**Background**

A brake disc plant must check every disc at the end of its machining line. The buyer is a line integrator, who fits the machine to one plant's floor and may later ask for other disc types or another arrangement. The product is a guarded inline multi-point measuring machine, which also marks each disc and sorts out the bad ones.

**Goals**

- Measure ring thickness at three radii, run-out of both friction faces, rim, hat and bore diameters, and the mounting face.
- Repeatability: 1 µm.
- Cycle: under 20 s per disc.
- Check itself against a reference without anyone opening the guard.
- Hold at least four rejected discs of the first type outside the flow of good ones.

**Constraints**

- Discs: 250 to 450 mm diameter, up to 25 kg and 75 mm high, at 15 to 65 °C. Tooling may change with the type.
- First type: 320 mm diameter, ring 24 mm thick, 55 mm high overall, hat 170 mm, bore 70 mm.
- Discs arrive hat up, 1,140 mm above the floor, up to 50 mm off centre, on the line's covered conveyor, which closes the inlet. Good discs leave at the opposite end onto a conveyor at 1,100 mm.
- Floor space 6.2 x 4.3 m with controls and operator's console; height 2.9 m. No duct or lead may lie on the floor behind the guard.
- Mass up to 2,500 kg.
- Supply: 400 V three-phase, 3 kW, and air at 6 bar. Hall at 15 to 35 °C.
- Doors stay locked while anything moves, and a person inside can get out. Emergency stops inside and outside.
- 15 machines a year. Works cost aim: €140,000.
- The maker builds special machines. Its lathe turns up to 300 mm diameter, and its milling table takes work 1,650 mm long.

The designer's answer:

## What 20 seconds and 1 µm demand

A cast-iron disc of 320 mm grows 10.5 × 10⁻⁶ × 320 = 3.4 µm per kelvin, or 168 µm between 15 and 65 °C. Each disc's temperature must therefore be taken before it is measured.

The features need nineteen readings. One travelling probe would need about nineteen turns, which is 19 s at 60 rpm before it moves at all. So the disc turns once under nineteen fixed probes, and a twentieth watches the spindle's bearing cap as a reference.

| Question | Chosen | Alternative | Why it loses |
|---|---|---|---|
| Transport | pairs of chains | cross rollers | the spindle must rise through the line |
| Loading | spindle lifts the disc | gripper from above | it takes the space of six probes over hat and bore |
| Probe slides | servo and ball screw | air cylinders | radii differ by 100 mm between types, so every stop would need resetting |
| Lift, feed, transfer | air cylinders | servos | two positions suffice, and the cost aim counts |
| Rejects | push sideways | lift out | 25 kg needs 0.3 × 245 = 74 N to slide, but 245 N and a gripper to lift |
| Column | welded box | casting | a pattern doesn't pay at 15 a year |

## Through the line and up

A funnel centres the disc. Vees stop it under the thermometer, over the spindle and under the print head. At the spindle the chains run 110 mm each side of centre, which leaves 194 mm between their liners for the 158 mm probe ring. At 80 mm, as elsewhere, only 134 mm would remain.

The lift travels 200 mm and holds the disc 130 mm above the chains, because the lower friction probes and their leads need 94 mm below the ring. The belt drive and centring cylinder hang under the spindle, so the ram stands beside them, inside four 25 mm guide rods. Washers on the rods are the upper stop.

## Holding a disc by 5 mm of bore

The bore is 14 mm deep and four probes need its upper part, so the collet enters only 5 mm. A 16° cone spreads it. With friction of 0.15, 500 N of pull gives 500 / tan(16° + 8.5°) = 1,100 N radially, and 0.15 × 1,100 × 0.035 = 5.8 Nm of grip. Taken as solid, a 25 kg, 450 mm disc needs ½ × 25 × 0.225² × 6.28 = 4.0 Nm to reach 60 rpm in 1 s, so the ramp lasts 1 s. A ring-shaped disc needs more, and bending the fingers takes some of the pull: both must be worked out.

Two pairs of 60 mm angular contact bearings carry the spindle. Three probes read the mounting face itself, so run-out can be referred to the disc.

## A frame that isn't twisted

The 49 mm station plate stands on three supports, so an uneven base can't twist it. It carries the lift and a column of 240 x 180 mm box with 12 mm walls, whose rail seats are milled after welding. Conveyor and guard stand on their own feet. A thermometer in the column corrects for the frame's growth.

A setting master waits on a fork beside the spindle, 17 mm above the highest passing disc, and slides in when needed.

## What the main axes need and have

Moving masses are estimates, to be weighed.

| Axis | Need | Available |
|---|---|---|
| Conveyor | six held discs, with friction of 0.3 under them and 0.15 in the liners: 6 × 245 × 0.45 × 0.029 = 19 Nm | 26 Nm |
| Lift | (70 + 25) × 9.81 = 932 N | 63 mm bore at 6 bar: 1,870 N, with rod lock |
| Spindle | 4.0 Nm | 1.27 × 10 × 2 × 0.9 = 22.9 Nm |
| Upper slide | 15 × (9.81 + 1.5) = 170 N | 1.27 × 2π × 0.9 / 0.005 = 1,436 N, with brake |
| Radial slides | 12 × 1.5 = 18 N plus seals | 724 N |
| Master feed | 35 × 1 = 35 N plus seals | 400 N |
| Reject transfer | the pad presses the disc down with up to 120 N: 0.3 × (245 + 120) = 110 N, plus seals and acceleration | 400 N |

## Pieces for fifteen machines

| Pieces | Material | Process and what it asks |
|---|---|---|
| Guard, conveyor and portal frames | aluminium 6063-T6 | slotted profile, sawn; square ends and M8 in the cores, except on two mitred braces |
| Base, column | S235 | sawn and welded; the column's seats are milled afterwards |
| Station plate, lift plate, cheeks | S235 | cut and ground, 1 mm under stock |
| Probe holders and arms | C45 | milled from block |
| Spindle shaft | 16MnCr5 | turned, case-hardened, ground |
| Rest head, master | tool steel O1 | hardened and ground; the 320 mm master is too large for the lathe, so it has two parts |
| Collet, cone | 42CrMo4 | turned |
| Lanes, nip guards | stainless 304 | laser-cut and bent |
| Chain liners, return rails | UHMW polyethylene, entered as HDPE | stock guides; the centre return rails are 1,620 mm long to fit the mill |
| Panels, panes | ABS, PC | cut from sheet |

Profile also lets the integrator move a post or rail without new tooling. Cylinders, linear guides, probes, servos, marker, panel PC, switches and cabinets are bought.

## Rejects, leads and hoses

A portal lowers a pusher, which stops a bad disc and slides it 600 mm over skids into a roller lane falling 3.2°. A pad rides on the hat and shows whether the disc is there.

A covered floor tray, divided for power and signals, runs inside the guard, behind the measuring station, to the cabinets at the infeed end, so nothing lies on the floor behind the guard. Probe leads gather on each slide and hang in loops. Two combs grip the lift's leads, and a chain carries the transfer's hoses.

## Building and servicing

Weld and level the base, then fit plate, lift and the spindle, which is built aside. Erect the conveyor round it. Add column, slides, master feed and portal. Raise the guard's posts and lower panels, set in the lanes, and close the guard with roof ties, panes and doors. Then set up console and cabinets, wire, pipe and calibrate.

Doors of 990 and 1,220 mm bays give access. Jack screws tension the chains. A new disc type changes rest head, collet, probe holders, master, fork, vees, stop pad and pusher.

## Check against the brief

| Target | Verdict |
|---|---|
| Features | met: all have probes; those on the hat's wall stand on one side, so its diameter relies on the reference probe |
| Repeatability 1 µm | to be tested; a 5 mm probe range in 16 bits gives 0.08 µm steps |
| Cycle under 20 s | to be tested; estimate 5.2 conveying + 4 lift + 2.7 slides + 1 clamping + 3 turning = 15.9 s |
| Self-check with guard shut | met: the master needs 520 of the feed's 600 mm |
| Four rejects | met: five of the first type; four take 4 × 320 = 1,280 of the 1,547 mm before the buffers, the fifth stands at the entry |
| Discs 250 to 450 mm | missed in part: see below |
| 25 kg | met by the drives' ratings above; the collet's grip, the lift's stops, the hoist's rods and the lane's rollers stay open |
| 75 mm high | met; 10 mm free at the exit's first tie |
| 15 to 65 °C | to be tested; 1 µm on the rim allows 1 / 3.4 = 0.3 K of error |
| 50 mm off centre | met for the first type: 65 mm; not with 250 mm discs: see below |
| Inlet 1,140, outlet 1,100 mm | met; the last roller's top is at 1,104 mm |
| 6.2 x 4.3 x 2.9 m | met: 5.58 x 3.82 x 2.56 m |
| Clear floor behind the guard | met: the tray ends 695 mm inside its rear face |
| 2,500 kg | met: 2,000 kg, an estimate |
| 3 kW | met: ratings of 1,200 servos + 250 conveyor + 100 marker + 240 controls = 1,790 W |
| Air at 6 bar | open: the lift's stops need 5.9 bar at the cylinder |
| Hall at 15 to 35 °C | to be tested |
| Locked doors, escape, stops | fitted; to be tested |
| €140,000 | not costed, which must be done before release; air axes, stock profile and no castings serve it |

Weak spots I accept or must settle:

- Guides and lanes take the whole range, but measuring tools exist only for the 320 mm disc. With 250 mm discs, the thermometer would stand over the rim and the hold-back would rise under the next disc's ring, so both must move. Arriving 50 mm off centre, such a disc reaches only 125 − 50 = 75 mm to one side, short of the infeed chain's middle at 80 mm. For this type the infeed chains must stand closer together; the room left for the first stop has to be worked out.
- The spindle's bearing pairs stand 84 mm apart, so 1 µm of tilt there becomes 1.9 µm at a radius of 160 mm. The bearings must repeat within 0.5 µm, or the mounting face's probes must correct the tilt; this is still to be worked out.
- With 25 kg aboard and the weight on the spindle's axis, the lift tips off its two rear washers below 5.0 bar, as F × 75 / (F − 932) ≤ 185 mm needs 1,567 N. If all four are equally stiff, one lifts at 5.9 bar already. The cylinder needs a larger bore, or the ram a place nearer the spindle.
- If a disc jams against the pusher, the transfer's 32 mm bore at 6 bar gives up to 480 N, and the hoist's two 16 mm rods see 480 × 447 / 2 / 402 = 267 MPa one way and up to 315 MPa the other, or up to 413 MPa together. This needs a test, and a regulator must lower the transfer's air pressure as far as sliding 25 kg in time allows. The model that follows has neither the regulator, which holds up its release, nor the closer infeed chains, which can wait for a 250 mm type.
- The pusher's blade reaches into the marking station, which must be empty while it strokes. Rejects drop 30 mm onto the rollers, whose strength under a 25 kg blow has to be calculated.

design.py (build123d, millimetres) builds the pieces and their assembly, and ends with product, the parts list, where each made piece names the folder of its shop programs. Part 1 of 8:

FILE: design.py
"""In-line multi-point measuring machine for brake discs: guard, conveyor, measuring station, reject portal, console."""

import math
from functools import cache

from build123d import *


UP, DOWN, LEFT, RIGHT, FRONT, BACK = (0, 0, 1), (0, 0, -1), (-1, 0, 0), (1, 0, 0), (0, -1, 0), (0, 1, 0)
CENTRE = [(0, 0)]
SIDES = (-1, 1)
CUT = Mode.SUBTRACT

# Metric screws: coarse pitch, clearance hole, counterbore, ISO 4762 head and key, ISO 7380 head and key
PITCH = {3: 0.5, 4: 0.7, 5: 0.8, 6: 1, 8: 1.25, 10: 1.5, 12: 1.75, 20: 2.5}
CLEAR = {3: 3.4, 4: 4.5, 5: 5.5, 6: 6.6, 8: 9, 10: 11, 12: 13.5}
COUNTERBORE = {5: 9.5, 6: 11, 8: 14.5, 10: 17.5, 12: 19.5}
CAP_HEAD = {3: (5.5, 2.5), 4: (7, 3), 5: (8.5, 4), 6: (10, 5), 8: (13, 6), 10: (16, 8), 12: (18, 10)}
SUNK_HEAD, WASHER_T = 2.24, 1.6
BUTTON_HEAD = {4: (7.6, 2.5), 5: (9.5, 3), 6: (10.5, 4), 8: (14, 5)}
TIGHT = {5: 4.97, 6: 5.97, 10: 9.97, 12: 11.97}  # reamed holes into which ISO 2338 and ISO 8734 m6 pins are pressed
DOWEL_FLOAT, DOWEL_PLAY = 2, 0.02  # one pin of a pair stands in a slot that points at the other, so much longer and wider than the pin


# ---------------------------------------------------------------- Features and patterns
# A feature runs along X, Y or Z from a to b; its points are the two other coordinates, in the order x, y, z.


def grid(us, vs):
    return [(u, v) for u in us for v in vs]


def corners(du, dv, u=0, v=0):
    return grid((u - du / 2, u + du / 2), (v - dv / 2, v + dv / 2))


def spaced(count, pitch):
    return [(k - (count - 1) / 2) * pitch for k in range(count)]


def circle(d, count, start=0, u=0, v=0):
    angles = [math.radians(start + 360 * k / count) for k in range(count)]
    return [(u + d / 2 * math.cos(a), v + d / 2 * math.sin(a)) for a in angles]


def mirrored(half):
    """A whole outline from its half on the positive side."""
    return [*half, *[(-u, v) for u, v in reversed(half) if u]]


def plane_of(axis, a, b):
    return {"Z": Plane.XY.offset(min(a, b)), "X": Plane.YZ.offset(min(a, b)), "Y": Plane.XZ.offset(-max(a, b))}[axis]


def slab(outline, a, b, axis="Z", r=0, mode=Mode.ADD):
    """Extrudes an outline, with corners of radius r."""
    plane = plane_of(axis, a, b)
    with BuildSketch(plane) as sketch:
        Polygon(*outline, align=None)
        if r:
            fillet(sketch.vertices(), r)
    extrude(sketch.sketch, abs(b - a), dir=plane.z_dir, mode=mode)


def rect(u0, u1, v0, v1):
    return [(u0, v0), (u1, v0), (u1, v1), (u0, v1)]


def square(du, dv, u=0, v=0):
    return rect(u - du / 2, u + du / 2, v - dv / 2, v + dv / 2)


def boss(d, a, b, points=CENTRE, axis="Z", mode=Mode.ADD):
    with BuildSketch(plane_of(axis, a, b)) as sketch:
        with Locations(*points):
            Circle(d / 2)
    extrude(sketch.sketch, abs(b - a), mode=mode)


def drill(d, a, b, points=CENTRE, axis="Z"):
    boss(d, a, b, points, axis, CUT)


def tap(d, a, b, points=CENTRE, axis="Z"):
    """A blind thread from the face at a to b; its core hole runs three pitches on."""
    drill(d, a, b, points, axis)
    drill(round(d - PITCH[d], 1), a, b + math.copysign(3 * PITCH[d], b - a), points, axis)


def ream(d, a, b, points=CENTRE, axis="Z"):
    """A blind dowel hole from the face at a to b; its drilled hole runs 3 on."""
    drill(d, a, b, points, axis)
    drill(d - 0.2, a, b + math.copysign(3, b - a), points, axis)


def dowel_slot(d, a, b, point, axis="Z", turn=0):
    """It runs along the first of the point's coordinates, unless turned."""
    with BuildSketch(plane_of(axis, a, b)) as sketch:
        with Locations(point):
            SlotCenterToCenter(DOWEL_FLOAT, d + DOWEL_PLAY, rotation=turn)
    extrude(sketch.sketch, abs(b - a), mode=CUT)


def counterbore(d, a, seat, b, points=CENTRE, axis="Z"):
    """A hole from a to b for a screw whose head bears at seat."""
    drill(CLEAR[d], a, b, points, axis)
    drill(COUNTERBORE[d], a, seat, points, axis)


def countersink(d, a, b, points=CENTRE, axis="Z"):
    """A hole from a to b for an ISO 10642 screw."""
    drill(CLEAR[d], a, b, points, axis)
    with Locations(*spots(points, a, tuple(math.copysign(name == axis, b - a) for name in "XYZ"))):
        Cone(SUNK_HEAD * d / 2, d / 2, (SUNK_HEAD - 1) * d / 2, align=(Align.CENTER, Align.CENTER, Align.MIN), mode=CUT)


def turned(profile, mode=Mode.ADD):
    """Revolves (diameter, z) points about Z."""
    with BuildSketch(Plane.XZ) as sketch:
        Polygon(*[(d / 2, z) for d, z in profile], align=None)
    revolve(sketch.sketch, Axis.Z, mode=mode)


def folded(line, t, a, b, axis="X"):
    """Sheet of thickness t along a mid-line, bent at an inside radius of 1.5 t."""
    plane = plane_of(axis, a, b)
    with BuildSketch(plane) as sketch:
        with BuildLine():
            FilletPolyline(*line, radius=2 * t)
        trace(line_width=t)
    extrude(sketch.sketch, abs(b - a), dir=plane.z_dir)


def ring(outer, inner, length):
    with BuildPart() as part:
        boss(outer, 0, length)
        drill(inner, 0, length)
    return part.part


def at(x=0, y=0, z=0, up=UP, across=None):
    """A place whose Z points along up and whose X points along across."""
    return Plane((x, y, z), x_dir=across or (BACK if up[0] else RIGHT), z_dir=up).location


def spots(points, level, up=UP, across=None):
    """Places on the face at level that looks toward up."""
    return [at(*((level, u, v) if up[0] else (u, level, v) if up[1] else (u, v, level)), up, across) for u, v in points]


def within(*levels):
    """Every combination of places, each given in the one before."""
    places = [Location()]
    for level in levels:
        places = [outer * inner for outer in places for inner in (level if isinstance(level, list) else [level])]
    return places


def thread(d, a, b, points=CENTRE, axis="Z", male=False, pitch=None):
    point = lambda u, v, w: {"Z": [u, v, w], "X": [w, u, v], "Y": [u, w, v]}[axis]
    return [{"male": male, "d": d, "pitch": pitch or PITCH[d], "from": point(u, v, a), "to": point(u, v, b)} for u, v in points]


# ---------------------------------------------------------------- Standard parts


def hexagon(flats):
    return circle(flats / math.cos(math.pi / 6), 6)


@cache
def make_cap_screw(d, length):
    head, key = CAP_HEAD[d]
    with BuildPart() as part:
        boss(d, -length, 0)
        boss(head, 0, d)
        slab(hexagon(key), 0.45 * d, d, mode=CUT)
    return part.part


@cache
def make_button_screw(d, length):
    head, key = BUTTON_HEAD[d]
    with BuildPart() as part:
        turned([(0, -length), (d, -length), (d, 0), (head, 0), (0.9 * head, 0.22 * d), (0.8 * d, 0.55 * d), (0, 0.55 * d)])
        slab(hexagon(key), 0.2 * d, d, mode=CUT)
    return part.part


@cache
def make_countersunk_screw(d, length):
    with BuildPart() as part:
        turned([(0, -length), (d, -length), (d, (1 - SUNK_HEAD) * d / 2), (SUNK_HEAD * d, 0), (0, 0)])
        slab(hexagon(BUTTON_HEAD[d][1]), -0.4 * d, 0, mode=CUT)
    return part.part


@cache
def make_set_screw(d, length):
    with BuildPart() as part:
        turned([(0, -length), (0.75 * d, -length), (d, d / 8 - length), (d, 0), (0, 0)])
        slab(hexagon(d / 2), -d / 2, 0, mode=CUT)
    return part.part


@cache
def make_washer():
    return ring(12, 6.4, WASHER_T)


@cache
def make_nut(d):
    flats, height = {4: (7, 3.2), 5: (8, 4.7), 6: (10, 5.2), 8: (13, 6.8)}[d]
    with BuildPart() as part:
        slab(hexagon(flats), 0, height)
        drill(d, 0, height)
    return part.part


def make_dowel(d, length):
    with BuildPart() as part:
        turned([(0, 0), (d - 1, 0), (d, 2), (d, length - 2), (d - 1, length), (0, length)])
    return part.part


# ---------------------------------------------------------------- Main sizes

# Slotted profile, 40 series with an 8 mm slot
PROFILE, HALF = 40, 20
SLOT, LIP, SLOT_DEPTH, CORE = 8.2, 4.5, 12.5, 6.8
CORE_THREAD, KEY_HOLE = 26, 7

# Guard: centre lines of posts and rails
LENGTH, DEPTH, HEIGHT = 4100, 2500, 2100
FRONT_X = (HALF, 1560, 2590, 3360, LENGTH - HALF)
REAR_X = (HALF, 1280, 2540, 3310, LENGTH - HALF)
SIDE_Y = (HALF, 620, 1220, DEPTH - HALF)
LOW_Z, GATE_Z, MID_Z, LINTEL_Z, TOP_Z = 210, 900, 1030, 1250, HEIGHT - HALF
RIDGE_Y, TIE_X, TIE_STAGGER = 1280, (1050, 1980, 3040), 50
DOOR_GAP, DOOR_BOTTOM, DOOR_TOP = 5, 195, 2055

# Conveyor and lanes
LINE_Y, LANE_Y, CHAIN_TOP = 920, 320, 1140
CONVEYOR_X, CONVEYOR_LEG_X = (95, 4040), (400, 2625, 3700)
CLEAR_WIDTH, LANE_WIDTH = 470, 480
BEAM_TOP = CHAIN_TOP - 48
BEAM_Y, BEAM_FACE = CLEAR_WIDTH / 2 + HALF, CLEAR_WIDTH / 2 + PROFILE
BEAM_SLOTS = (BEAM_TOP - 3 * HALF, BEAM_TOP - HALF)
LANE_X, LANE_Z, LANE_SLOPE = 3425, 1098, 3.2
STAND_X, STAND_Y = (3773, 4717), LANE_WIDTH / 2 - HALF
TUNNEL_LENGTH, TUNNEL_SILL_Z = 620, 995
EXIT_X, EXIT_Y, EXIT_Z = (4170, 4625, 4905), LANE_WIDTH / 2 + HALF, (1170, 1240)

# Reject portal
PORTAL_X, PORTAL_Y, PORTAL_REAR_Y = (3160, 3835), LINE_Y - BEAM_FACE - HALF, LINE_Y + BEAM_FACE + HALF
PORTAL_LOW, PORTAL_HIGH, HANGER_X, TRANSFER_X, TRANSFER_FRONT = 1817, 1960, 3420, 3612, 170
BRACE_RUN = 220

LINE = Pos(0, LINE_Y, 0)
LANE = Pos(LANE_X, LANE_Y, LANE_Z) * Rot(0, LANE_SLOPE, 0)


def lane_height(x):
    return LANE_Z - (x - LANE_X) * math.tan(math.radians(LANE_SLOPE))


def wall_bays(posts):
    """Each bay's place and clear width: X runs along the wall from the first post's face, and Y points into the cell."""
    spans = [(Vector(*a), Vector(*b) - Vector(*a)) for a, b in zip(posts, posts[1:])]
    return [(at(*(a + run.normalized() * HALF), across=tuple(run)), round(run.length) - PROFILE) for a, run in spans]


FRONT_BAYS = wall_bays(grid(FRONT_X, [HALF]))
RIGHT_BAYS = wall_bays(grid([LENGTH - HALF], SIDE_Y))
REAR_BAYS = wall_bays(grid(REAR_X[::-1], [DEPTH - HALF]))
LEFT_BAYS = wall_bays(grid([HALF], SIDE_Y[::-1]))
(LONG_BAY, LONG), (FRONT_DOOR, FRONT_DOOR_W), (_, MEDIUM), (SIGN_BAY, SIGN_BAY_W) = FRONT_BAYS
(REAR_DOOR, REAR_DOOR_W), NARROW, WIDE = REAR_BAYS[2], RIGHT_BAYS[0][1], RIGHT_BAYS[2][1]
MEDIUM_BAYS = [FRONT_BAYS[2][0], REAR_BAYS[0][0], REAR_BAYS[1][0]]
WIDE_BAYS = [RIGHT_BAYS[2][0], REAR_BAYS[3][0], LEFT_BAYS[0][0]]
GATE_BAYS, INLET_BAY, NARROW_BAY = [RIGHT_BAYS[0][0], RIGHT_BAYS[1][0]], LEFT_BAYS[1][0], LEFT_BAYS[2][0]


# ---------------------------------------------------------------- Profile frame


def rails(bays, *heights, start=0):
    return within(bays, [at(start, 0, z, RIGHT) for z in heights])


def stiles(door, width):
    return within(door, spots(grid((DOOR_GAP + HALF, width - DOOR_GAP - HALF), [0]), DOOR_BOTTOM))


DOOR_RAIL_Z, DOOR_INSET = (DOOR_BOTTOM + HALF, MID_Z, DOOR_TOP - HALF), DOOR_GAP + PROFILE
BEAM_YS, EXIT_YS, STAND_YS = ([y + s * half for s in SIDES] for y, half in ((LINE_Y, BEAM_Y), (LINE_Y, EXIT_Y), (LANE_Y, STAND_Y)))

# Cutting list: cells of the section (1 is 40 x 40, 2 is 80 x 40), length, places
STRUTS = {
    "Corner post": (1, HEIGHT, spots(grid(FRONT_X[::4], SIDE_Y[::3]), 0)),
    "Wall post": (1, HEIGHT - PROFILE, spots(grid(FRONT_X[1:4], SIDE_Y[:1]) + grid(REAR_X[1:4], SIDE_Y[3:]), 0)),
    "Gate post": (1, HEIGHT - PROFILE, spots(grid(FRONT_X[::4], SIDE_Y[1:3]), 0)),
    "Long rail": (1, LONG, rails(LONG_BAY, LOW_Z)),
    "Mullion rail": (1, LONG, rails(LONG_BAY, MID_Z)),
    "Mullion": (1, TOP_Z - MID_Z - PROFILE, [LONG_BAY * Pos(LONG / 2, 0, MID_Z + HALF)]),
    "Wide rail": (1, WIDE, rails(WIDE_BAYS, LOW_Z) + rails(WIDE_BAYS, MID_Z)),
    "Medium rail": (1, MEDIUM, rails(MEDIUM_BAYS, LOW_Z) + rails(MEDIUM_BAYS, MID_Z)),
    "Sign bay rail": (1, SIGN_BAY_W, rails(SIGN_BAY, LOW_Z, MID_Z)),
    "Narrow rail": (1, NARROW, rails([*GATE_BAYS, INLET_BAY, NARROW_BAY], LOW_Z) + rails(GATE_BAYS, GATE_Z) + rails([INLET_BAY, NARROW_BAY], MID_Z)
                    + [at(LENGTH + TUNNEL_LENGTH - 2 * PROFILE, PROFILE, LINTEL_Z, BACK)] + rails([*GATE_BAYS, INLET_BAY], LINTEL_Z)),
    "Front top rail": (1, LENGTH - 2 * PROFILE, [at(PROFILE, HALF, TOP_Z, RIGHT)]),
    "Rear top rail": (1, LENGTH - 2 * PROFILE, [at(PROFILE, DEPTH - HALF, TOP_Z, RIGHT)]),
    "Left top rail": (1, DEPTH - 2 * PROFILE, [at(HALF, PROFILE, TOP_Z, BACK)]),
    "Right top rail": (1, DEPTH - 2 * PROFILE, [at(LENGTH - HALF, PROFILE, TOP_Z, BACK)]),
    "Ridge tie": (1, LENGTH - 2 * PROFILE, [at(PROFILE, RIDGE_Y, TOP_Z, RIGHT)]),
    "Front roof tie": (1, RIDGE_Y - 3 * HALF, [at(x, PROFILE, TOP_Z, BACK) for x in TIE_X]),
    "Rear roof tie": (1, DEPTH - RIDGE_Y - 3 * HALF, [at(x - TIE_STAGGER, RIDGE_Y + HALF, TOP_Z, BACK) for x in TIE_X]),
    "Short roof tie": (1, LENGTH - TIE_X[2] - 3 * HALF, [at(TIE_X[2] + HALF, SIDE_Y[1] - TIE_STAGGER, TOP_Z, RIGHT)]),
    "Door stile": (1, DOOR_TOP - DOOR_BOTTOM, stiles(FRONT_DOOR, FRONT_DOOR_W) + stiles(REAR_DOOR, REAR_DOOR_W)),
    "Front door rail": (1, FRONT_DOOR_W - 2 * DOOR_INSET, rails(FRONT_DOOR, *DOOR_RAIL_Z, start=DOOR_INSET)),
    "Rear door rail": (1, REAR_DOOR_W - 2 * DOOR_INSET, rails(REAR_DOOR, *DOOR_RAIL_Z, start=DOOR_INSET)),
    "Tunnel rail": (1, TUNNEL_LENGTH, [at(LENGTH, HALF, TUNNEL_SILL_Z, RIGHT, FRONT), at(LENGTH, HALF, LINTEL_Z, RIGHT), at(LENGTH, SIDE_Y[1], LINTEL_Z, RIGHT, FRONT)]),
    "Tunnel upright": (1, LINTEL_Z - TUNNEL_SILL_Z - PROFILE, [at(LENGTH + TUNNEL_LENGTH - HALF, HALF, TUNNEL_SILL_Z + HALF)]),
    "Exit post": (1, EXIT_Z[1] + HALF, spots(grid(EXIT_X[:1], EXIT_YS), 0)),
    "Exit leg": (1, EXIT_Z[0] - HALF, spots(grid(EXIT_X[1:2], EXIT_YS), 0)),
    "Exit upright": (1, EXIT_Z[1] - EXIT_Z[0] + PROFILE, spots(grid(EXIT_X[2:], EXIT_YS), EXIT_Z[0] - HALF)),
    "Exit rail": (1, EXIT_X[2] - EXIT_X[0] - PROFILE, [at(EXIT_X[0] + HALF, y, z, RIGHT) for z in EXIT_Z for y in EXIT_YS]),
    "Exit tie": (1, LANE_WIDTH, [at(x, EXIT_YS[0] + HALF, EXIT_Z[1], BACK) for x in EXIT_X[::2]]),
    "Conveyor leg": (1, BEAM_TOP - 2 * PROFILE, spots(grid(CONVEYOR_LEG_X, BEAM_YS), 0)),
    "Conveyor tie": (1, CLEAR_WIDTH, [at(x, BEAM_YS[0] + HALF, 450, BACK) for x in CONVEYOR_LEG_X]),
    "Conveyor beam": (2, CONVEYOR_X[1] - CONVEYOR_X[0], [at(CONVEYOR_X[0], y, BEAM_TOP - PROFILE, RIGHT, UP) for y in BEAM_YS]),
    "Inner stand leg": (2, round(lane_height(STAND_X[0])) - 105, spots(grid(STAND_X[:1], STAND_YS), 0)),
    "Outer stand leg": (2, round(lane_height(STAND_X[1])) - 105, spots(grid(STAND_X[1:], STAND_YS), 0)),
    "Stand tie": (2, LANE_WIDTH - 2 * PROFILE, [at(x, STAND_YS[0] + HALF, 530, BACK) for x in STAND_X]),
    "Portal post": (2, PORTAL_LOW, [at(TRANSFER_X, PORTAL_REAR_Y), at(PORTAL_X[0], PORTAL_Y)]),
    "Tall portal post": (2, PORTAL_HIGH, [at(PORTAL_X[1], PORTAL_Y)]),
    "Portal beam": (1, TRANSFER_X - PORTAL_X[0] + 2 * PROFILE, [at(PORTAL_X[0] - PROFILE, PORTAL_Y, PORTAL_LOW + HALF, RIGHT)]),
    "Portal hanger": (2, PORTAL_HIGH - PORTAL_LOW - PROFILE, [at(HANGER_X, PORTAL_Y, PORTAL_LOW + PROFILE)]),
    "Portal top beam": (1, PORTAL_X[1] - HANGER_X + 2 * PROFILE, [at(HANGER_X - PROFILE, PORTAL_Y, PORTAL_HIGH + HALF, RIGHT)]),
    "Portal stay": (1, BRACE_RUN + 60, [at(TRANSFER_X - PROFILE, PORTAL_REAR_Y, BEAM_SLOTS[0], LEFT)]),
    "Transfer carrier": (2, PORTAL_REAR_Y - HALF - TRANSFER_FRONT, [at(TRANSFER_X, TRANSFER_FRONT, PORTAL_LOW - HALF, BACK)]),
}
CARRIER_BOLTS = spots(grid((TRANSFER_X - HALF, TRANSFER_X + HALF), [PORTAL_Y]), PORTAL_LOW, across=BACK)


def cores(cells):
    return [((2 * k + 1 - cells) * HALF, 0) for k in range(cells)]


@cache
def strut_boxes():
    """Each strut's name and number, with the box that it fills."""
    ends = lambda cells, length, place: zip((place * Pos(-cells * HALF, -HALF, 0)).position, (place * Pos(cells * HALF, HALF, length)).position)
    return [(name, k, [sorted(pair) for pair in ends(cells, length, place)]) for name, (cells, length, places) in STRUTS.items() for k, place in enumerate(places)]


def strut_at(place, z):
    """The strut that lies z along a place's axis."""
    point = tuple((place * Pos(0, 0, z)).position)
    return next(((name, k) for name, k, box in strut_boxes() if all(lo < v < hi for v, (lo, hi) in zip(point, box))), None)


@cache
def butt_joints():
    """Wherever a core ends on another strut: that strut, the place on its face, and whether the screw's head slides down its slot."""
    joints = []
    for cells, length, places in STRUTS.values():
        for end in within(places, spots(cores(cells), 0, DOWN) + spots(cores(cells), length)):
            if host := strut_at(end, 1):
                joints.append((*host, end, Plane(STRUTS[host[0]][2][host[1]]).z_dir.Z > 0.5))
    return joints


def cross_holes(name):
    """The joints on a strut's faces, in its own coordinates: point, way into the strut, and whether only a key passes."""
    planes = [(Plane(STRUTS[name][2][k].inverse() * end), slid) for host, k, end, slid in butt_joints() if host == name]
    return sorted({(tuple(round(v, 1) + 0 for v in p.origin), tuple(round(v) for v in p.z_dir), slid) for p, slid in planes})


def frame_bolts(*hosts):
    return [end * Pos(0, 0, STRUTS[host][0] * PROFILE) for host, _, end, slid in butt_joints() if host in hosts and not slid]


@cache
def strut_section(cells):
    groove = mirrored([(SLOT / 2, 1), (SLOT / 2, -LIP), (10, -LIP), (10, -7), (4.5, -SLOT_DEPTH)])[::-1]
    faces = [Pos(x, s * HALF) * Rot(0, 0, 90 - 90 * s) for x, _ in cores(cells) for s in SIDES] + [Pos(s * cells * HALF, 0) * Rot(0, 0, -90 * s) for s in SIDES]
    with BuildSketch() as section:
        RectangleRounded(cells * PROFILE, PROFILE, 3)
        with Locations(*faces):
            Polygon(*groove, align=None, mode=CUT)
        with Locations(*cores(cells)):
            Circle(CORE / 2, mode=CUT)
        with Locations(*corners(cells * PROFILE - 10, PROFILE - 10)):
            Rectangle(5, 5, mode=CUT)
        if cells == 2:
            Rectangle(14, 32, mode=CUT)
    return section.sketch


@cache
def strut(name):
    """A length of profile, tapped M8 at both ends, with a key hole or a countersunk bolt hole at each joint."""
    cells, length, _ = STRUTS[name]
    section = strut_section(cells)
    with BuildPart() as part:
        extrude(section, length)
        drill(8, 0, CORE_THREAD, cores(cells))
        drill(8, length - CORE_THREAD, length, cores(cells))
        for (x, y, z), way, slid in cross_holes(name):
            axis, face, point = ("X", x, (y, z)) if way[0] else ("Y", y, (x, z))
            if slid:
                drill(KEY_HOLE, -face, face, [point], axis)
            else:
                countersink(8, -face, face, [point], axis)
    return part.part


def make_corner_post():
    return strut("Corner post")


def make_wall_post():
    return strut("Wall post")


def make_gate_post():
    return strut("Gate post")


def make_long_rail():
    return strut("Long rail")


def make_mullion_rail():
    return strut("Mullion rail")


def make_mullion():
    return strut("Mullion")


def make_wide_rail():
    return strut("Wide rail")


def make_medium_rail():
    return strut("Medium rail")


def make_sign_bay_rail():
    return strut("Sign bay rail")


def make_narrow_rail():
    return strut("Narrow rail")


def make_front_top_rail():
    return strut("Front top rail")


def make_rear_top_rail():
    return strut("Rear top rail")


def make_left_top_rail():
    return strut("Left top rail")


def make_right_top_rail():
    return strut("Right top rail")


def make_ridge_tie():
    return strut("Ridge tie")


def make_front_roof_tie():
    return strut("Front roof tie")


def make_rear_roof_tie():
    return strut("Rear roof tie")


def make_short_roof_tie():
    return strut("Short roof tie")


def make_door_stile():
    return strut("Door stile")


def make_front_door_rail():
    return strut("Front door rail")


def make_rear_door_rail():
    return strut("Rear door rail")


def make_tunnel_rail():
    return strut("Tunnel rail")


def make_tunnel_upright():
    return strut("Tunnel upright")


def make_exit_post():
    return strut("Exit post")


def make_exit_leg():
    return strut("Exit leg")


def make_exit_upright():
    return strut("Exit upright")


def make_exit_rail():
    return strut("Exit rail")


def make_exit_tie():
    return strut("Exit tie")


def make_conveyor_leg():
    return strut("Conveyor leg")


def make_conveyor_tie():
    return strut("Conveyor tie")


def make_conveyor_beam():
    return strut("Conveyor beam")


def make_inner_stand_leg():
    return strut("Inner stand leg")


def make_outer_stand_leg():
    return strut("Outer stand leg")


def make_stand_tie():
    return strut("Stand tie")


def make_portal_post():
    return strut("Portal post")


def make_tall_portal_post():
    return strut("Tall portal post")


def make_portal_hanger():
    return strut("Portal hanger")


def make_portal_top_beam():
    return strut("Portal top beam")


def make_transfer_carrier():
    return strut("Transfer carrier")


def slot_nuts(*levels):
    """Nuts under places on a profile's face, whose X runs along the slot."""
    return within(*levels, Pos(0, 0, -LIP))


def raised(height, *levels):
    return within(*levels, Pos(0, 0, height))


@cache
def make_slot_nut():
    with BuildPart() as part:
        slab(mirrored([(5, -7), (9.5, -2.5), (9.5, 0)]), -9, 9, "X")
        drill(8, -7, 0)
    return part.part


def make_slot_bar(pitch):
    with BuildPart() as part:
        slab(mirrored([(5, -7), (9.5, -2.5), (9.5, 0)]), -pitch / 2 - 9, pitch / 2 + 9, "X")
        drill(8, -7, 0, grid((-pitch / 2, pitch / 2), [0]))
    return part.part


@cache
def make_end_cap(cells=1):
    with BuildPart() as part:
        slab(square(cells * PROFILE, PROFILE), 0, 4, r=3)
        boss(8.04, -10, 0, cores(cells))
    return part.part


def strut_ends(*names):
    return [end for name in names for end in within(STRUTS[name][2], [at(up=DOWN), at(z=STRUTS[name][1])])]


BRACKET_T, BRACKET_HOLES = 8, grid([0], (60, 105))
BRACKET_FIXINGS = spots(BRACKET_HOLES, 0, BACK, UP)


def feet(points, way, reach=HALF):
    """Floor brackets on the side of each post that looks toward way."""
    return [at(x + reach * way[0], y + reach * way[1], across=(way[1], -way[0], 0)) for x, y in points]


GUARD_FEET = (feet(grid(FRONT_X[:4], SIDE_Y[:1]), BACK) + feet(grid(FRONT_X[4:], SIDE_Y), LEFT)
              + feet(grid(REAR_X[:4], SIDE_Y[3:]), FRONT) + feet(grid(FRONT_X[:1], SIDE_Y[1:3]), RIGHT))
STAND_FEET = feet(grid(STAND_X[:1], STAND_YS), LEFT, PROFILE) + feet(grid(STAND_X[1:], STAND_YS), RIGHT, PROFILE)
EXIT_FEET = feet(grid(EXIT_X[:2], EXIT_YS), BACK)
CONVEYOR_FEET = feet(grid(CONVEYOR_LEG_X, BEAM_YS[:1]), BACK)
PORTAL_FEET = feet(grid(PORTAL_X, [PORTAL_Y]), LEFT, PROFILE) + feet([(TRANSFER_X, PORTAL_REAR_Y)], RIGHT, PROFILE)


@cache
def make_floor_bracket():
    with BuildPart() as part:
        folded([(BRACKET_T / 2, 125), (BRACKET_T / 2, BRACKET_T / 2), (75, BRACKET_T / 2)], BRACKET_T, -18, 18)
        drill(CLEAR[8], 0, BRACKET_T, BRACKET_HOLES, "Y")
        drill(CLEAR[12], 0, BRACKET_T, [(0, 55)])  # for an M12 floor anchor
    return part.part


# ---------------------------------------------------------------- Guard: panels, panes, doors, lamps
# Panels and panes lie flat, with the opening's lower left corner at the origin and their outer face up.

PANEL_T, PANE_T, IN_SLOT, PANE_GAP, PANE_SEAT, BLOCK_REACH, BLOCK_INSET = 8, 5, 10.5, 3, 8, 16, 90
REBATE_W, REBATE_T = 14, 0.4  # round a panel's inner face: it leaves an edge that enters the slot however thick the sheet comes
PANEL_H, GATE_PANEL_H = MID_Z - LOW_Z - PROFILE, GATE_Z - LOW_Z - PROFILE
PANE_H, GATE_PANE_H = TOP_Z - MID_Z - PROFILE, TOP_Z - LINTEL_Z - PROFILE
DOOR_PANEL_H, DOOR_PANE_H = MID_Z - DOOR_RAIL_Z[0] - PROFILE, DOOR_RAIL_Z[2] - MID_Z - PROFILE
TUNNEL_PANE = (TUNNEL_LENGTH - PROFILE, LINTEL_Z - TUNNEL_SILL_Z - PROFILE)
SIGN, SIGN_AT = (392, 190), (335, 895)
SIGN_HOLES = corners(SIGN[0] - 28, SIGN[1] - 28)
ELBOW_AT, ELBOW_HOLES, GROMMET_AT = (1320, 610), corners(72, 92), (1450, 450)
ESCAPE_INSET, ESCAPE_Z, ESCAPE_HOLE = 24, 970, 14  # a door switch's escape release passes through the panel beside the post


def standing(bays, rail_z, out, x=0):
    """Stands a flat piece in the opening over a rail, its inner face out from the wall's middle."""
    return within(bays, at(x, -out, rail_z + HALF, FRONT))


def block_places(width, height, sill):
    """Pane blocks round an opening: Z points out of the slot, Y out of the cell."""
    levels = (BLOCK_INSET, height / 2, height - BLOCK_INSET) if height == PANE_H else (BLOCK_INSET, height - BLOCK_INSET)
    ends = (BLOCK_INSET, width - BLOCK_INSET)
    return ([at(0, v, 0, RIGHT, BACK) for v in levels] + [at(width, v, 0, LEFT, FRONT) for v in levels]
            + [at(u, height, 0, FRONT, RIGHT) for u in ends] + [at(width / 2 + u, 0, 0, BACK, LEFT) for u in spaced(sill, (width - 2 * BLOCK_INSET) / (sill - 1))])


# Screwed panes: width and height of the opening, blocks on the sill, places
PANES = {
    "Medium pane": (MEDIUM, PANE_H, 2, standing([LONG_BAY, LONG_BAY * Pos(MEDIUM + PROFILE, 0), *MEDIUM_BAYS], MID_Z, PANE_SEAT)),
    "Sign bay pane": (SIGN_BAY_W, PANE_H, 2, standing(SIGN_BAY, MID_Z, PANE_SEAT)),
    "Wide pane": (WIDE, PANE_H, 4, standing(WIDE_BAYS, MID_Z, PANE_SEAT)),
    "Narrow pane": (NARROW, PANE_H, 2, standing(NARROW_BAY, MID_Z, PANE_SEAT)),
    "Gate pane": (NARROW, GATE_PANE_H, 0, standing([*GATE_BAYS, INLET_BAY], LINTEL_Z, PANE_SEAT)),
}
PANE_BLOCKS = [block for *opening, places in PANES.values() for block in within(places, block_places(*opening))]
SIGN_PLACE = PANES["Sign bay pane"][3][0] * Pos(*SIGN_AT, PANE_T)
ELBOW_PLACE = standing(LONG_BAY, LOW_Z, PANEL_T / 2)[0] * Pos(*ELBOW_AT)
# The walls' panels: bays, width and height of the opening
PANELS = [(LONG_BAY, LONG, PANEL_H), (WIDE_BAYS, WIDE, PANEL_H), (MEDIUM_BAYS, MEDIUM, PANEL_H), (SIGN_BAY, SIGN_BAY_W, PANEL_H),
          ([INLET_BAY, NARROW_BAY], NARROW, PANEL_H), (GATE_BAYS, NARROW, GATE_PANEL_H)]


def slotted_outline(width, height, reach):
    return rect(-reach, width + reach, -reach, height + reach)


def panel(width, height):
    """It stands on the floor of the lower slot, and has 2 to grow into in each of the others."""
    with BuildPart() as part:
        slab(rect(-IN_SLOT, width + IN_SLOT, -SLOT_DEPTH, height + IN_SLOT), REBATE_T, PANEL_T)
        slab(rect(REBATE_W - IN_SLOT, width + IN_SLOT - REBATE_W, REBATE_W - SLOT_DEPTH, height + IN_SLOT - REBATE_W), 0, REBATE_T)
    return part.part


def panel_pads(bays, width, height, rail_z=LOW_Z, x=0):
    """Foam on the floors of the side and top slots keeps a panel from rattling"""
    floors = [at(-SLOT_DEPTH, height / 2, 0, RIGHT), at(width + SLOT_DEPTH, height / 2, 0, LEFT), at(width / 3, height + SLOT_DEPTH, 0, FRONT)]
    return within(standing(bays, rail_z, 0, x), floors)


def door_pads(door, width):
    return panel_pads(door, width - 2 * DOOR_INSET, DOOR_PANEL_H, DOOR_RAIL_Z[0], DOOR_INSET)


@cache
def make_panel_pad():
    with BuildPart() as part:
        slab(square(100, PANEL_T), 0, SLOT_DEPTH - IN_SLOT)
    return part.part


def glazing(width, height):
    with BuildPart() as part:
        slab(slotted_outline(width, height, IN_SLOT), 0, PANE_T)
    return part.part


def door_pane(width):
    """The bolt's inside knob runs in the slot"""
    blank = glazing(width - 2 * DOOR_INSET, DOOR_PANE_H)
    with BuildPart() as part:
        add(blank)
        with BuildSketch(Plane((KNOB_AT + BOLT_THROW / 2 - DOOR_INSET, BOLT_Z - MID_Z - HALF, 0))):
            SlotCenterToCenter(BOLT_THROW, ESCAPE_HOLE)
        extrude(amount=PANE_T, mode=CUT)
    return part.part


def pane(name, holes=()):
    width, height, sill, _ = PANES[name]
    screws = [tuple((block * Pos(0, 0, BLOCK_REACH)).position)[:2] for block in block_places(width, height, sill)]
    with BuildPart() as part:
        slab(slotted_outline(width, height, -PANE_GAP), 0, PANE_T, r=3)
        drill(CLEAR[6], 0, PANE_T, [*screws, *holes])
    return part.part


def gasket(width, height):
    """A rubber channel round a pane's edge, which fills the slot."""
    wall = (SLOT - PANE_T) / 2
    with BuildPart() as part:
        slab(slotted_outline(width, height, IN_SLOT + 2), -wall, PANE_T + wall)
        slab(slotted_outline(width, height, -7), -wall, PANE_T + wall, mode=CUT)
        slab(slotted_outline(width, height, IN_SLOT), 0, PANE_T, mode=CUT)
    return part.part


def make_long_panel():
    blank = panel(LONG, PANEL_H)
    with BuildPart() as part:
        add(blank)
        slab(square(20, 2 * SLOT_DEPTH, LONG / 2, PANEL_H + SLOT_DEPTH), 0, PANEL_T, mode=CUT)  # clears the mullion's bolt
        drill(46, 0, PANEL_T, [ELBOW_AT])
        drill(CLEAR[6], 0, PANEL_T, [(ELBOW_AT[0] + u, ELBOW_AT[1] + v) for u, v in ELBOW_HOLES])
        drill(16, 0, PANEL_T, [GROMMET_AT])
        drill(ESCAPE_HOLE, 0, PANEL_T, [(LONG - ESCAPE_INSET, ESCAPE_Z - LOW_Z - HALF)])
    return part.part


def make_wide_panel():
    return panel(WIDE, PANEL_H)


def make_medium_panel():
    return panel(MEDIUM, PANEL_H)


def make_lock_panel():
    blank = panel(MEDIUM, PANEL_H)
    with BuildPart() as part:
        add(blank)
        drill(ESCAPE_HOLE, 0, PANEL_T, [(MEDIUM - ESCAPE_INSET, ESCAPE_Z - LOW_Z - HALF)])
    return part.part


def make_sign_bay_panel():
    return panel(SIGN_BAY_W, PANEL_H)


def make_narrow_panel():
    return panel(NARROW, PANEL_H)


def make_gate_panel():
    return panel(NARROW, GATE_PANEL_H)


def make_front_door_panel():
    return panel(FRONT_DOOR_W - 2 * DOOR_INSET, DOOR_PANEL_H)


def make_rear_door_panel():
    return panel(REAR_DOOR_W - 2 * DOOR_INSET, DOOR_PANEL_H)


def make_front_door_pane():
    return door_pane(FRONT_DOOR_W)


def make_rear_door_pane():
    return door_pane(REAR_DOOR_W)


def make_tunnel_pane():
    return glazing(*TUNNEL_PANE)


def make_front_door_gasket():
    return gasket(FRONT_DOOR_W - 2 * DOOR_INSET, DOOR_PANE_H)


def make_rear_door_gasket():
    return gasket(REAR_DOOR_W - 2 * DOOR_INSET, DOOR_PANE_H)


def make_tunnel_gasket():
    return gasket(*TUNNEL_PANE)


def make_medium_pane():
    return pane("Medium pane")


def make_sign_bay_pane():
    return pane("Sign bay pane", [(SIGN_AT[0] + u, SIGN_AT[1] + v) for u, v in SIGN_HOLES])


def make_wide_pane():
    return pane("Wide pane")


def make_narrow_pane():
    return pane("Narrow pane")


def make_gate_pane():
    return pane("Gate pane")


def make_pane_block():
    """Its hammer foot grips the slot's lips; the pane lies on the face y = 0."""
    with BuildPart() as part:
        slab(rect(-13, 13, 0, 27), -2 * PANE_SEAT - 2, 0, "Y")
        boss(7.6, -LIP, 0, [(0, -PANE_SEAT)])
        slab(square(8, 14, 0, -PANE_SEAT), -8, -LIP)
        drill(6, -12, 0, [(0, BLOCK_REACH)], "Y")
    return part.part


def make_sign_plate():
    with BuildPart() as part:
        slab(square(*SIGN), 0, 2, r=2)
        drill(CLEAR[6], 0, 2, SIGN_HOLES)
    return part.part


# Hinges: the pin lies along Z, and the leaves on the face y = HINGE_OUT
HINGE_Z, HINGE_OUT, LEAF_T = (320, 1100, 1940), 9, 5
LEAF_HOLES = grid([HALF + DOOR_GAP / 2], (-30, 30))
FIXED_LEAF_SCREWS = spots(LEAF_HOLES, HINGE_OUT, FRONT, UP)
DOOR_LEAF_SCREWS = spots([(-u, v) for u, v in LEAF_HOLES], HINGE_OUT, FRONT, UP)
FRONT_HINGES, REAR_HINGES = ([door * Pos(width - DOOR_GAP / 2, -HALF - HINGE_OUT, z) for z in HINGE_Z] for door, width in ((FRONT_DOOR, FRONT_DOOR_W), (REAR_DOOR, REAR_DOOR_W)))


@cache
def make_fixed_leaf():
    with BuildPart() as part:
        slab(rect(8, 40, HINGE_OUT - LEAF_T, HINGE_OUT), -48, 48)
        for s in SIDES:
            boss(14, s * 20, s * 48)
            slab(rect(0, 8, HINGE_OUT - LEAF_T, HINGE_OUT), s * 20, s * 48)
        boss(7, -20, 20)
        drill(CLEAR[8], 0, HINGE_OUT, LEAF_HOLES, "Y")
    return part.part


@cache
def make_door_leaf():
    with BuildPart() as part:
        slab(rect(-40, -8, HINGE_OUT - LEAF_T, HINGE_OUT), -48, 48)
        boss(14, -19.9, 19.9)
        slab(rect(-8, 0, HINGE_OUT - LEAF_T, HINGE_OUT), -19.9, 19.9)
        drill(7.1, -20, 20)
        drill(CLEAR[8], 0, HINGE_OUT, [(-u, v) for u, v in LEAF_HOLES], "Y")
    return part.part


# Interlock: the origin is on the post's outer face at the door's edge, level with the bolt; Z points out
BOLT_Z, LOCK_PLATE_T, BOLT_THROW, SWITCH_PLUG = 1085, 5, 70, (-64, -190, 20)
FRONT_LOCK, REAR_LOCK = (door * at(0, -HALF, BOLT_Z, FRONT) for door in (FRONT_DOOR, REAR_DOOR))
LOCK_PLATE_HOLES, SWITCH_HOLES, BOLT_HOLES = grid([-HALF], (-215, 40)), grid([-64], (-170, -55)), grid([DOOR_GAP + HALF], (-30, 30))
DOOR_STOPS = within([FRONT_DOOR, REAR_DOOR], at(-HALF, HALF, DOOR_BOTTOM + 5, BACK))
DOOR_STOP_HOLES = grid([0], (-12, 12))
# From inside, a red button frees the lock and a knob draws the bolt
KNOB_AT, RELEASE_AT = 63, (-PROFILE - ESCAPE_INSET, ESCAPE_Z - BOLT_Z)
# Emergency stops on the lock posts: inside both doors, and outside the rear one
STOP_STATIONS = [door * at(-HALF, s * HALF, 770, (0, s, 0), UP) for door, s in ((FRONT_DOOR, 1), (REAR_DOOR, 1), (REAR_DOOR, -1))]
STOP_STATION, STOP_STATION_HOLES = (110, 38, 34), grid((-42, 42), [0])


def make_lock_plate():
    with BuildPart() as part:
        slab(rect(-86, -2, -230, 55), 0, LOCK_PLATE_T, r=4)
        drill(CLEAR[8], 0, LOCK_PLATE_T, LOCK_PLATE_HOLES)
        drill(5, 0, LOCK_PLATE_T, SWITCH_HOLES)
        drill(ESCAPE_HOLE, 0, LOCK_PLATE_T, [RELEASE_AT])
    return part.part


def make_door_switch():
    with BuildPart() as part:
        slab(rect(-85, -43, -190, -35), 0, 40, r=3)
        slab(rect(-82, -46, -35, 20), 0, 36)
        slab(rect(-62, -46, -10.2, 10.2), 2.8, 11.2, mode=CUT)
        drill(20, SWITCH_PLUG[1], SWITCH_PLUG[1] + 10, [SWITCH_PLUG[::2]], "Y")
        counterbore(5, 40, 30, 0, SWITCH_HOLES)
        drill(8, 0, 10, [RELEASE_AT])
    return part.part


def make_switch_lid():
    with BuildPart() as part:
        slab(rect(-85, -43, -190, -35), 0, 6, r=3)
        drill(COUNTERBORE[5], 0, 6, SWITCH_HOLES)
    return part.part


def make_switch_plug():
    with BuildPart() as part:
        turned([(0, -9), (20, -9), (20, 0), (17, 0), (17, 14), (21, 14), (21, 30), (18, 30), (18, 52), (12, 60), (0, 60)])
        slab(hexagon(22), 0, 5)
    return part.part


@cache
def make_bolt_guide():
    with BuildPart() as part:
        slab([(6, -40), (45, -40), (45, -22), (150, -22), (150, 22), (45, 22), (45, 40), (6, 40)], 0, 5)
        slab(rect(6, 150, -16, 16), 5, 20)
        slab(rect(6, 150, -10.1, 10.1), 7.9, 16.1, mode=CUT)
        slab(rect(40, 70 + BOLT_THROW, -6.1, 6.1), 16, 20, mode=CUT)
        slab(rect(KNOB_AT - 6, KNOB_AT + BOLT_THROW + 6, -5.5, 5.5), 0, 8, mode=CUT)
        drill(CLEAR[8], 0, 5, BOLT_HOLES)
    return part.part


@cache
def make_door_bolt():
    with BuildPart() as part:
        slab([(-60, -7), (-54, -10), (75, -10), (75, 10), (-54, 10), (-60, 7)], 8, 16)
        slab(rect(40, 70, -6, 6), 16, 32)
        slab(rect(-30, 100, -13, 13), 32, 48, r=6)
        drill(8, 8, 17, [(KNOB_AT, 0)])
    return part.part


@cache
def make_escape_knob(d):
    with BuildPart() as part:
        turned([(0, -8), (8, -8), (8, 0), (10, 0), (10, 52), (d, 55), (d, 64), (d - 8, 68), (0, 68)])
    return part.part


def make_stop_station():
    length, width, height = STOP_STATION
    with BuildPart() as part:
        slab(square(length, width), 0, height, r=6)
        drill(22, height - 12, height)
        counterbore(8, height, 5, 0, STOP_STATION_HOLES)
    return part.part


def make_station_button():
    with BuildPart() as part:
        turned([(0, -12), (22, -12), (22, 0), (28, 0), (28, 14), (38, 16), (38, 24), (28, 29), (0, 30)])
    return part.part


def make_door_stop():
    with BuildPart() as part:
        slab(rect(-18, 60, -24, 24), 0, 5, r=4)
        drill(CLEAR[8], 0, 5, DOOR_STOP_HOLES)
    return part.part


def make_grommet():
    with BuildPart() as part:
        turned([(7, -2), (17, -2), (19, 0), (16, 0), (16, PANEL_T), (26, PANEL_T), (22, PANEL_T + 4), (7, PANEL_T + 4)])
    return part.part


def make_conduit_elbow():
    with BuildPart() as part:
        slab(square(88, 108), 0, 6, r=6)
        slab([(-54, 6), (40, 6), (40, 35), (15, 76), (-54, 76)], -29, 29, "X")
        drill(46, 0, 45)
        drill(50, -54, 0, [(0, 44)], "Y")
        drill(CLEAR[6], 0, 6, ELBOW_HOLES)
    return part.part


# Signal tower
TOWER, TOWER_HOLES = Pos(100, HALF, HEIGHT), grid((-26, 26), [0])
TOWER_D, TOWER_TUBE_TOP, TOWER_BASE_H, LENS_H = 54, 190, 32, 56
TOWER_STUD_TOP = TOWER_BASE_H + 4 * LENS_H + 8
LENSES = [TOWER * Pos(0, 0, TOWER_TUBE_TOP + TOWER_BASE_H + k * LENS_H) for k in range(5)]


def make_tower_foot():
    with BuildPart() as part:
        slab(square(72, 38), 0, 5, r=12)
        boss(34, 5, 16)
        drill(25, 5, 16)
        drill(CLEAR[8], 0, 5, TOWER_HOLES)
    return part.part


def make_tower_tube():
    return ring(25, 19, TOWER_TUBE_TOP + 7)


def make_tower_base():
    with BuildPart() as part:
        turned([(0, 12), (25, 12), (25, 0), (34, 0), (TOWER_D, 8), (TOWER_D, TOWER_BASE_H), (0, TOWER_BASE_H)])
        boss(6, TOWER_BASE_H, TOWER_STUD_TOP)
    return part.part


@cache
def make_tower_lens():
    with BuildPart() as part:
        boss(TOWER_D, 0, LENS_H)
        chamfer(part.edges().filter_by(GeomType.CIRCLE), 1.5)
        drill(6.2, 0, LENS_H)
    return part.part


def make_tower_cap():
    with BuildPart() as part:
        boss(TOWER_D, 0, 12)
        fillet(part.edges().sort_by(Axis.Z)[-1], 4)
        drill(6, 0, 10)
    return part.part


# Lamps under the outer roof ties, and cable ducts
LAMP_DROP, LAMP_LENGTH, HANGER_T, HANGER_TOE = 150, 900, 2, 22
LAMPS = [Pos(x, 640, TOP_Z - HALF - LAMP_DROP) for x in TIE_X[::2]]
LAMP_HANGERS = within(LAMPS, [Rot(0, 0, a) * Pos(0, 375) for a in (0, 180)])
LAMP_HOLES = grid([0], (-375 - HANGER_TOE, 375 + HANGER_TOE))
HANGER_FIXING = at(0, -HANGER_TOE, LAMP_DROP, DOWN, BACK)
DUCT, DUCT_WALL = 40, 2
DUCTS = {"Side duct": (1130, at(PROFILE, 60, TOP_Z, RIGHT, BACK)), "Ridge duct": (2900, at(100, RIDGE_Y, TOP_Z - HALF, DOWN)), "Post duct": (1780, at(PROFILE, SIDE_Y[2], 180, RIGHT, UP))}


def make_lamp_hanger():
    with BuildPart() as part:
        folded([(35, HANGER_T / 2), (0, HANGER_T / 2), (0, LAMP_DROP - HANGER_T / 2), (-35, LAMP_DROP - HANGER_T / 2)], HANGER_T, -11, 11)
        drill(CLEAR[6], 0, HANGER_T, [(0, HANGER_TOE)])
        drill(CLEAR[8], LAMP_DROP - HANGER_T, LAMP_DROP, [(0, -HANGER_TOE)])
    return part.part


def make_lamp():
    with BuildPart() as part:
        slab(mirrored([(18, -50), (32, -30), (32, 0)]), -LAMP_LENGTH / 2, LAMP_LENGTH / 2, "Y", r=6)
        drill(6, -12, 0, LAMP_HOLES)
    return part.part


def duct_holes(length):
    return grid((150, length - 150), [0])


def make_duct(length):
    with BuildPart() as part:
        slab(rect(-DUCT / 2, DUCT / 2, 0, DUCT), 0, length, "X")
        slab(rect(DUCT_WALL - DUCT / 2, DUCT / 2 - DUCT_WALL, DUCT_WALL, DUCT - DUCT_WALL), 0, length, "X", mode=CUT)
        slab(rect(-9, 9, DUCT_WALL, DUCT), 0, length, "X", mode=CUT)
        drill(CLEAR[8], 0, DUCT_WALL, duct_holes(length))
    return part.part


DUCT_FIXINGS = [spot for length, place in DUCTS.values() for spot in within(place, spots(duct_holes(length), 0))]


# ---------------------------------------------------------------- Chain conveyor
# A nip guard covers each end shaft. The line's own covered conveyor closes the inlet above it, and is left off

CHAIN_INNER, CHAIN_OUTER, CHAIN_WIDTH, SPROCKET_TIP, SPROCKET_TEETH, CHAIN_PITCH = 25, 33, 13, 31, 19, 9.525  # ISO 606 chain 06B
CHAIN_LINKS, DRIVE_X, SHAFT_D, SHAFT_REACH, DRIVE_REACH = (152, 428, 276), 3970, 20, 320, 425
SECTION_L = [round((links - SPROCKET_TEETH) * CHAIN_PITCH / 2, 1) for links in CHAIN_LINKS]
SHAFT_X, SHAFT_Z = [DRIVE_X - sum(SECTION_L[k:]) for k in range(4)], CHAIN_TOP - CHAIN_OUTER
GAUGE = (80, 110, 80)  # half the distance between the strands of infeed, centre and outfeed
# Vees hold a disc under the thermometer, over the spindle and under the print head.
# The first two stops stand 250 past the disc's centre, so that their pistons rise clear of a 450 disc
# The hold-back rises into the hat of the next disc in the queue, so that the first vee lets one go at a time
STOP_X, HOLD_BACK_X, STOP_STROKE, STOP_HOLES = (965, 2070, 3400), 345, 40, corners(34, 34)
SKID_X, SKID_W, SKID_H = (STOP_X[2], 3495, 3590), 20, 27  # a bad disc is pushed over the skids, 1 under the chains' top, into the reject lane
RISER_X = (STOP_X[1], 2560, 2870)  # these cross bars carry the master feed's rail
CROSS_BAR_X = ((HOLD_BACK_X, 600), (STOP_X[0], 1200, 1510, *RISER_X[:2]), (RISER_X[2], 3080, *SKID_X, 3815))
BAR_W, BAR_T, TRACK_W, TRACK_H, TRACK_END = 50, 20, 20, 15, 40

LINER_W, LINER_FLOOR, LINER_LIP, LINER_SKIRT, LINER_PLAY, LINER_SCREWS = 26, 5, 4, 6, 0.2, (15, 35)
RETURN_DROP, RETURN_FLOOR, RETURN_WEB, RETURN_SCREW = BEAM_TOP - SHAFT_Z + CHAIN_OUTER, 10, (10, 26), 18
# The side guides are set 10 wider than the disc; their rods slide in the posts for widths of 260 to 460
GUIDE_WIDTH, GUIDE_T, GUIDE_H, GUIDE_Z, FUNNEL = 330, 5, 40, CHAIN_TOP + 3, (170, 60)
GUIDE_X, GUIDE_ROD_X = ((230, 686), (704, 3190)), ((450, 668), (745, 1130, 1660, 2300, 3010))
SIDE_ROD_D, SIDE_ROD_LENGTH, SIDE_ROD_Z, GUIDE_POST, GUIDE_POST_NOSE, GUIDE_POST_BOLT = 12, 140, 40, (50, 30, 50), 17, (-21, 0)
SKID_HOLES, SKID_SCREW, VEE_PIN = grid([0], (-40, 40)), (0, -160), (0, -54)
VEE_PIN_D = 12  # hardened: it takes the blow of a disc that meets one flank first
PAD_Z, PAD_T, PAD_SEAT, WIDE_VEE, NARROW_VEE, VEE_PIN_LENGTH = 21, 20, 9, (95, 30), (65, 18), 80  # a vee's half width and angle
SEAT_HALF, TAKE_UP_GAP, TAKE_UP_BOLT, JACK_OUT = 75, 10, (0, 36), 30
NIP_GUARD_T, NIP_DECK, NIP_GUARD_HOLES = 2, 130, grid((-BEAM_Y, BEAM_Y), [z - BEAM_TOP for z in BEAM_SLOTS])
SENSOR_X, SENSOR_Z = (695, 1195, 1920, 2360, 2630, 3095), CHAIN_TOP + 10
PILLOW_HEIGHT, PILLOW_HOLES = 33.3, grid((-47.5, 47.5), [0])  # UCP204
SEAT_HOLES, TORQUE_ARM = grid((-22, 22), [0]), (-50, -62)
SEAT_THREADS = grid((TORQUE_ARM[0], -TORQUE_ARM[0]), [TORQUE_ARM[1]])
BEARING_COVER_T, BEARING_COVER_TAG = 2, (46, 5)
SECTION_X = [(a + b) / 2 for a, b in zip(SHAFT_X, SHAFT_X[1:])]
BOTH_WAYS = [Rot(0, 0, 0), Rot(0, 0, 180)]
SHAFTS = [Pos(x, LINE_Y, SHAFT_Z) for x in SHAFT_X]
PILLOWS = within(BOTH_WAYS, at(0, -BEAM_FACE - HALF, 0, FRONT))
CROSS_BARS = [Pos(x, LINE_Y, BEAM_TOP) for section in CROSS_BAR_X for x in section]
STOPS, SKIDS = ([Pos(x, LINE_Y, BEAM_TOP) for x in xs] for xs in ((*STOP_X, HOLD_BACK_X), SKID_X))
BAR_ENDS = spots(grid([0], (-BEAM_Y, BEAM_Y)), 0)
BAR_FIXINGS = [bar * end for bar in CROSS_BARS for end, covered in zip(BAR_ENDS, (SKID_X, RISER_X)) if bar.position.X not in covered]
RETURN_LONGEST = 1620  # the centre rails fit the mill, and end at the first stop
RETURN_X = [[x for x in section if x not in (STOP_X[0], *SKID_X[1:])] for section in CROSS_BAR_X]
# The return rails hang on steel sleeves, which take the screws' pull
RETURN_H = RETURN_DROP + RETURN_FLOOR
RETURN_FLOAT = (0, 14, 10)  # the long rails are free to grow from their first sleeve: the others stand in slots, so much longer than wide
RETURN_FIXINGS = [at(x, LINE_Y + s * (half + RETURN_SCREW), BEAM_TOP, DOWN) for xs, half in zip(RETURN_X, GAUGE) for x in xs for s in SIDES]
NIP_GUARDS = [Pos(x, LINE_Y, BEAM_TOP) * turn for x, turn in zip(CONVEYOR_X[::-1], BOTH_WAYS)]
# Jack screws push the seats of the three idler shafts away from the drive, one after the other, to tension the chains
TAKE_UPS = [at(x + SEAT_HALF + TAKE_UP_GAP, LINE_Y + s * BEAM_FACE, BEAM_SLOTS[0], (0, s, 0), (0, 0, s)) for x in SHAFT_X[:3] for s in SIDES]
TAKE_UP_FIXINGS = within(TAKE_UPS, spots([TAKE_UP_BOLT], 0, across=BACK))


def on_front_beam(x, z):
    return at(x, LINE_Y - BEAM_FACE, z, FRONT)


def on_rear_beam(x, z):
    return at(x, LINE_Y + BEAM_FACE, z, BACK, LEFT)


SEATS = [side(x, BEAM_SLOTS[0]) for x in SHAFT_X for side in (on_front_beam, on_rear_beam)]
GEARMOTOR = on_rear_beam(SHAFT_X[3], SHAFT_Z)
BEARING_COVER = on_front_beam(SHAFT_X[3], SHAFT_Z) * Pos(0, 0, PROFILE)
SENSORS = [on_front_beam(x, BEAM_SLOTS[1]) for x in SENSOR_X]


def strands(k, z):
    return [Pos(SECTION_X[k], LINE_Y + s * GAUGE[k], z) for s in SIDES]


def sprockets(k):
    """The hubs of the inner pair point inward, those of the outer pair outward."""
    pairs = [at(0, -GAUGE[0], 0, BACK)] + [at(0, -GAUGE[1], 0, FRONT)] * (k in (1, 2))
    return [SHAFTS[k] * turn * place for place in pairs for turn in BOTH_WAYS]
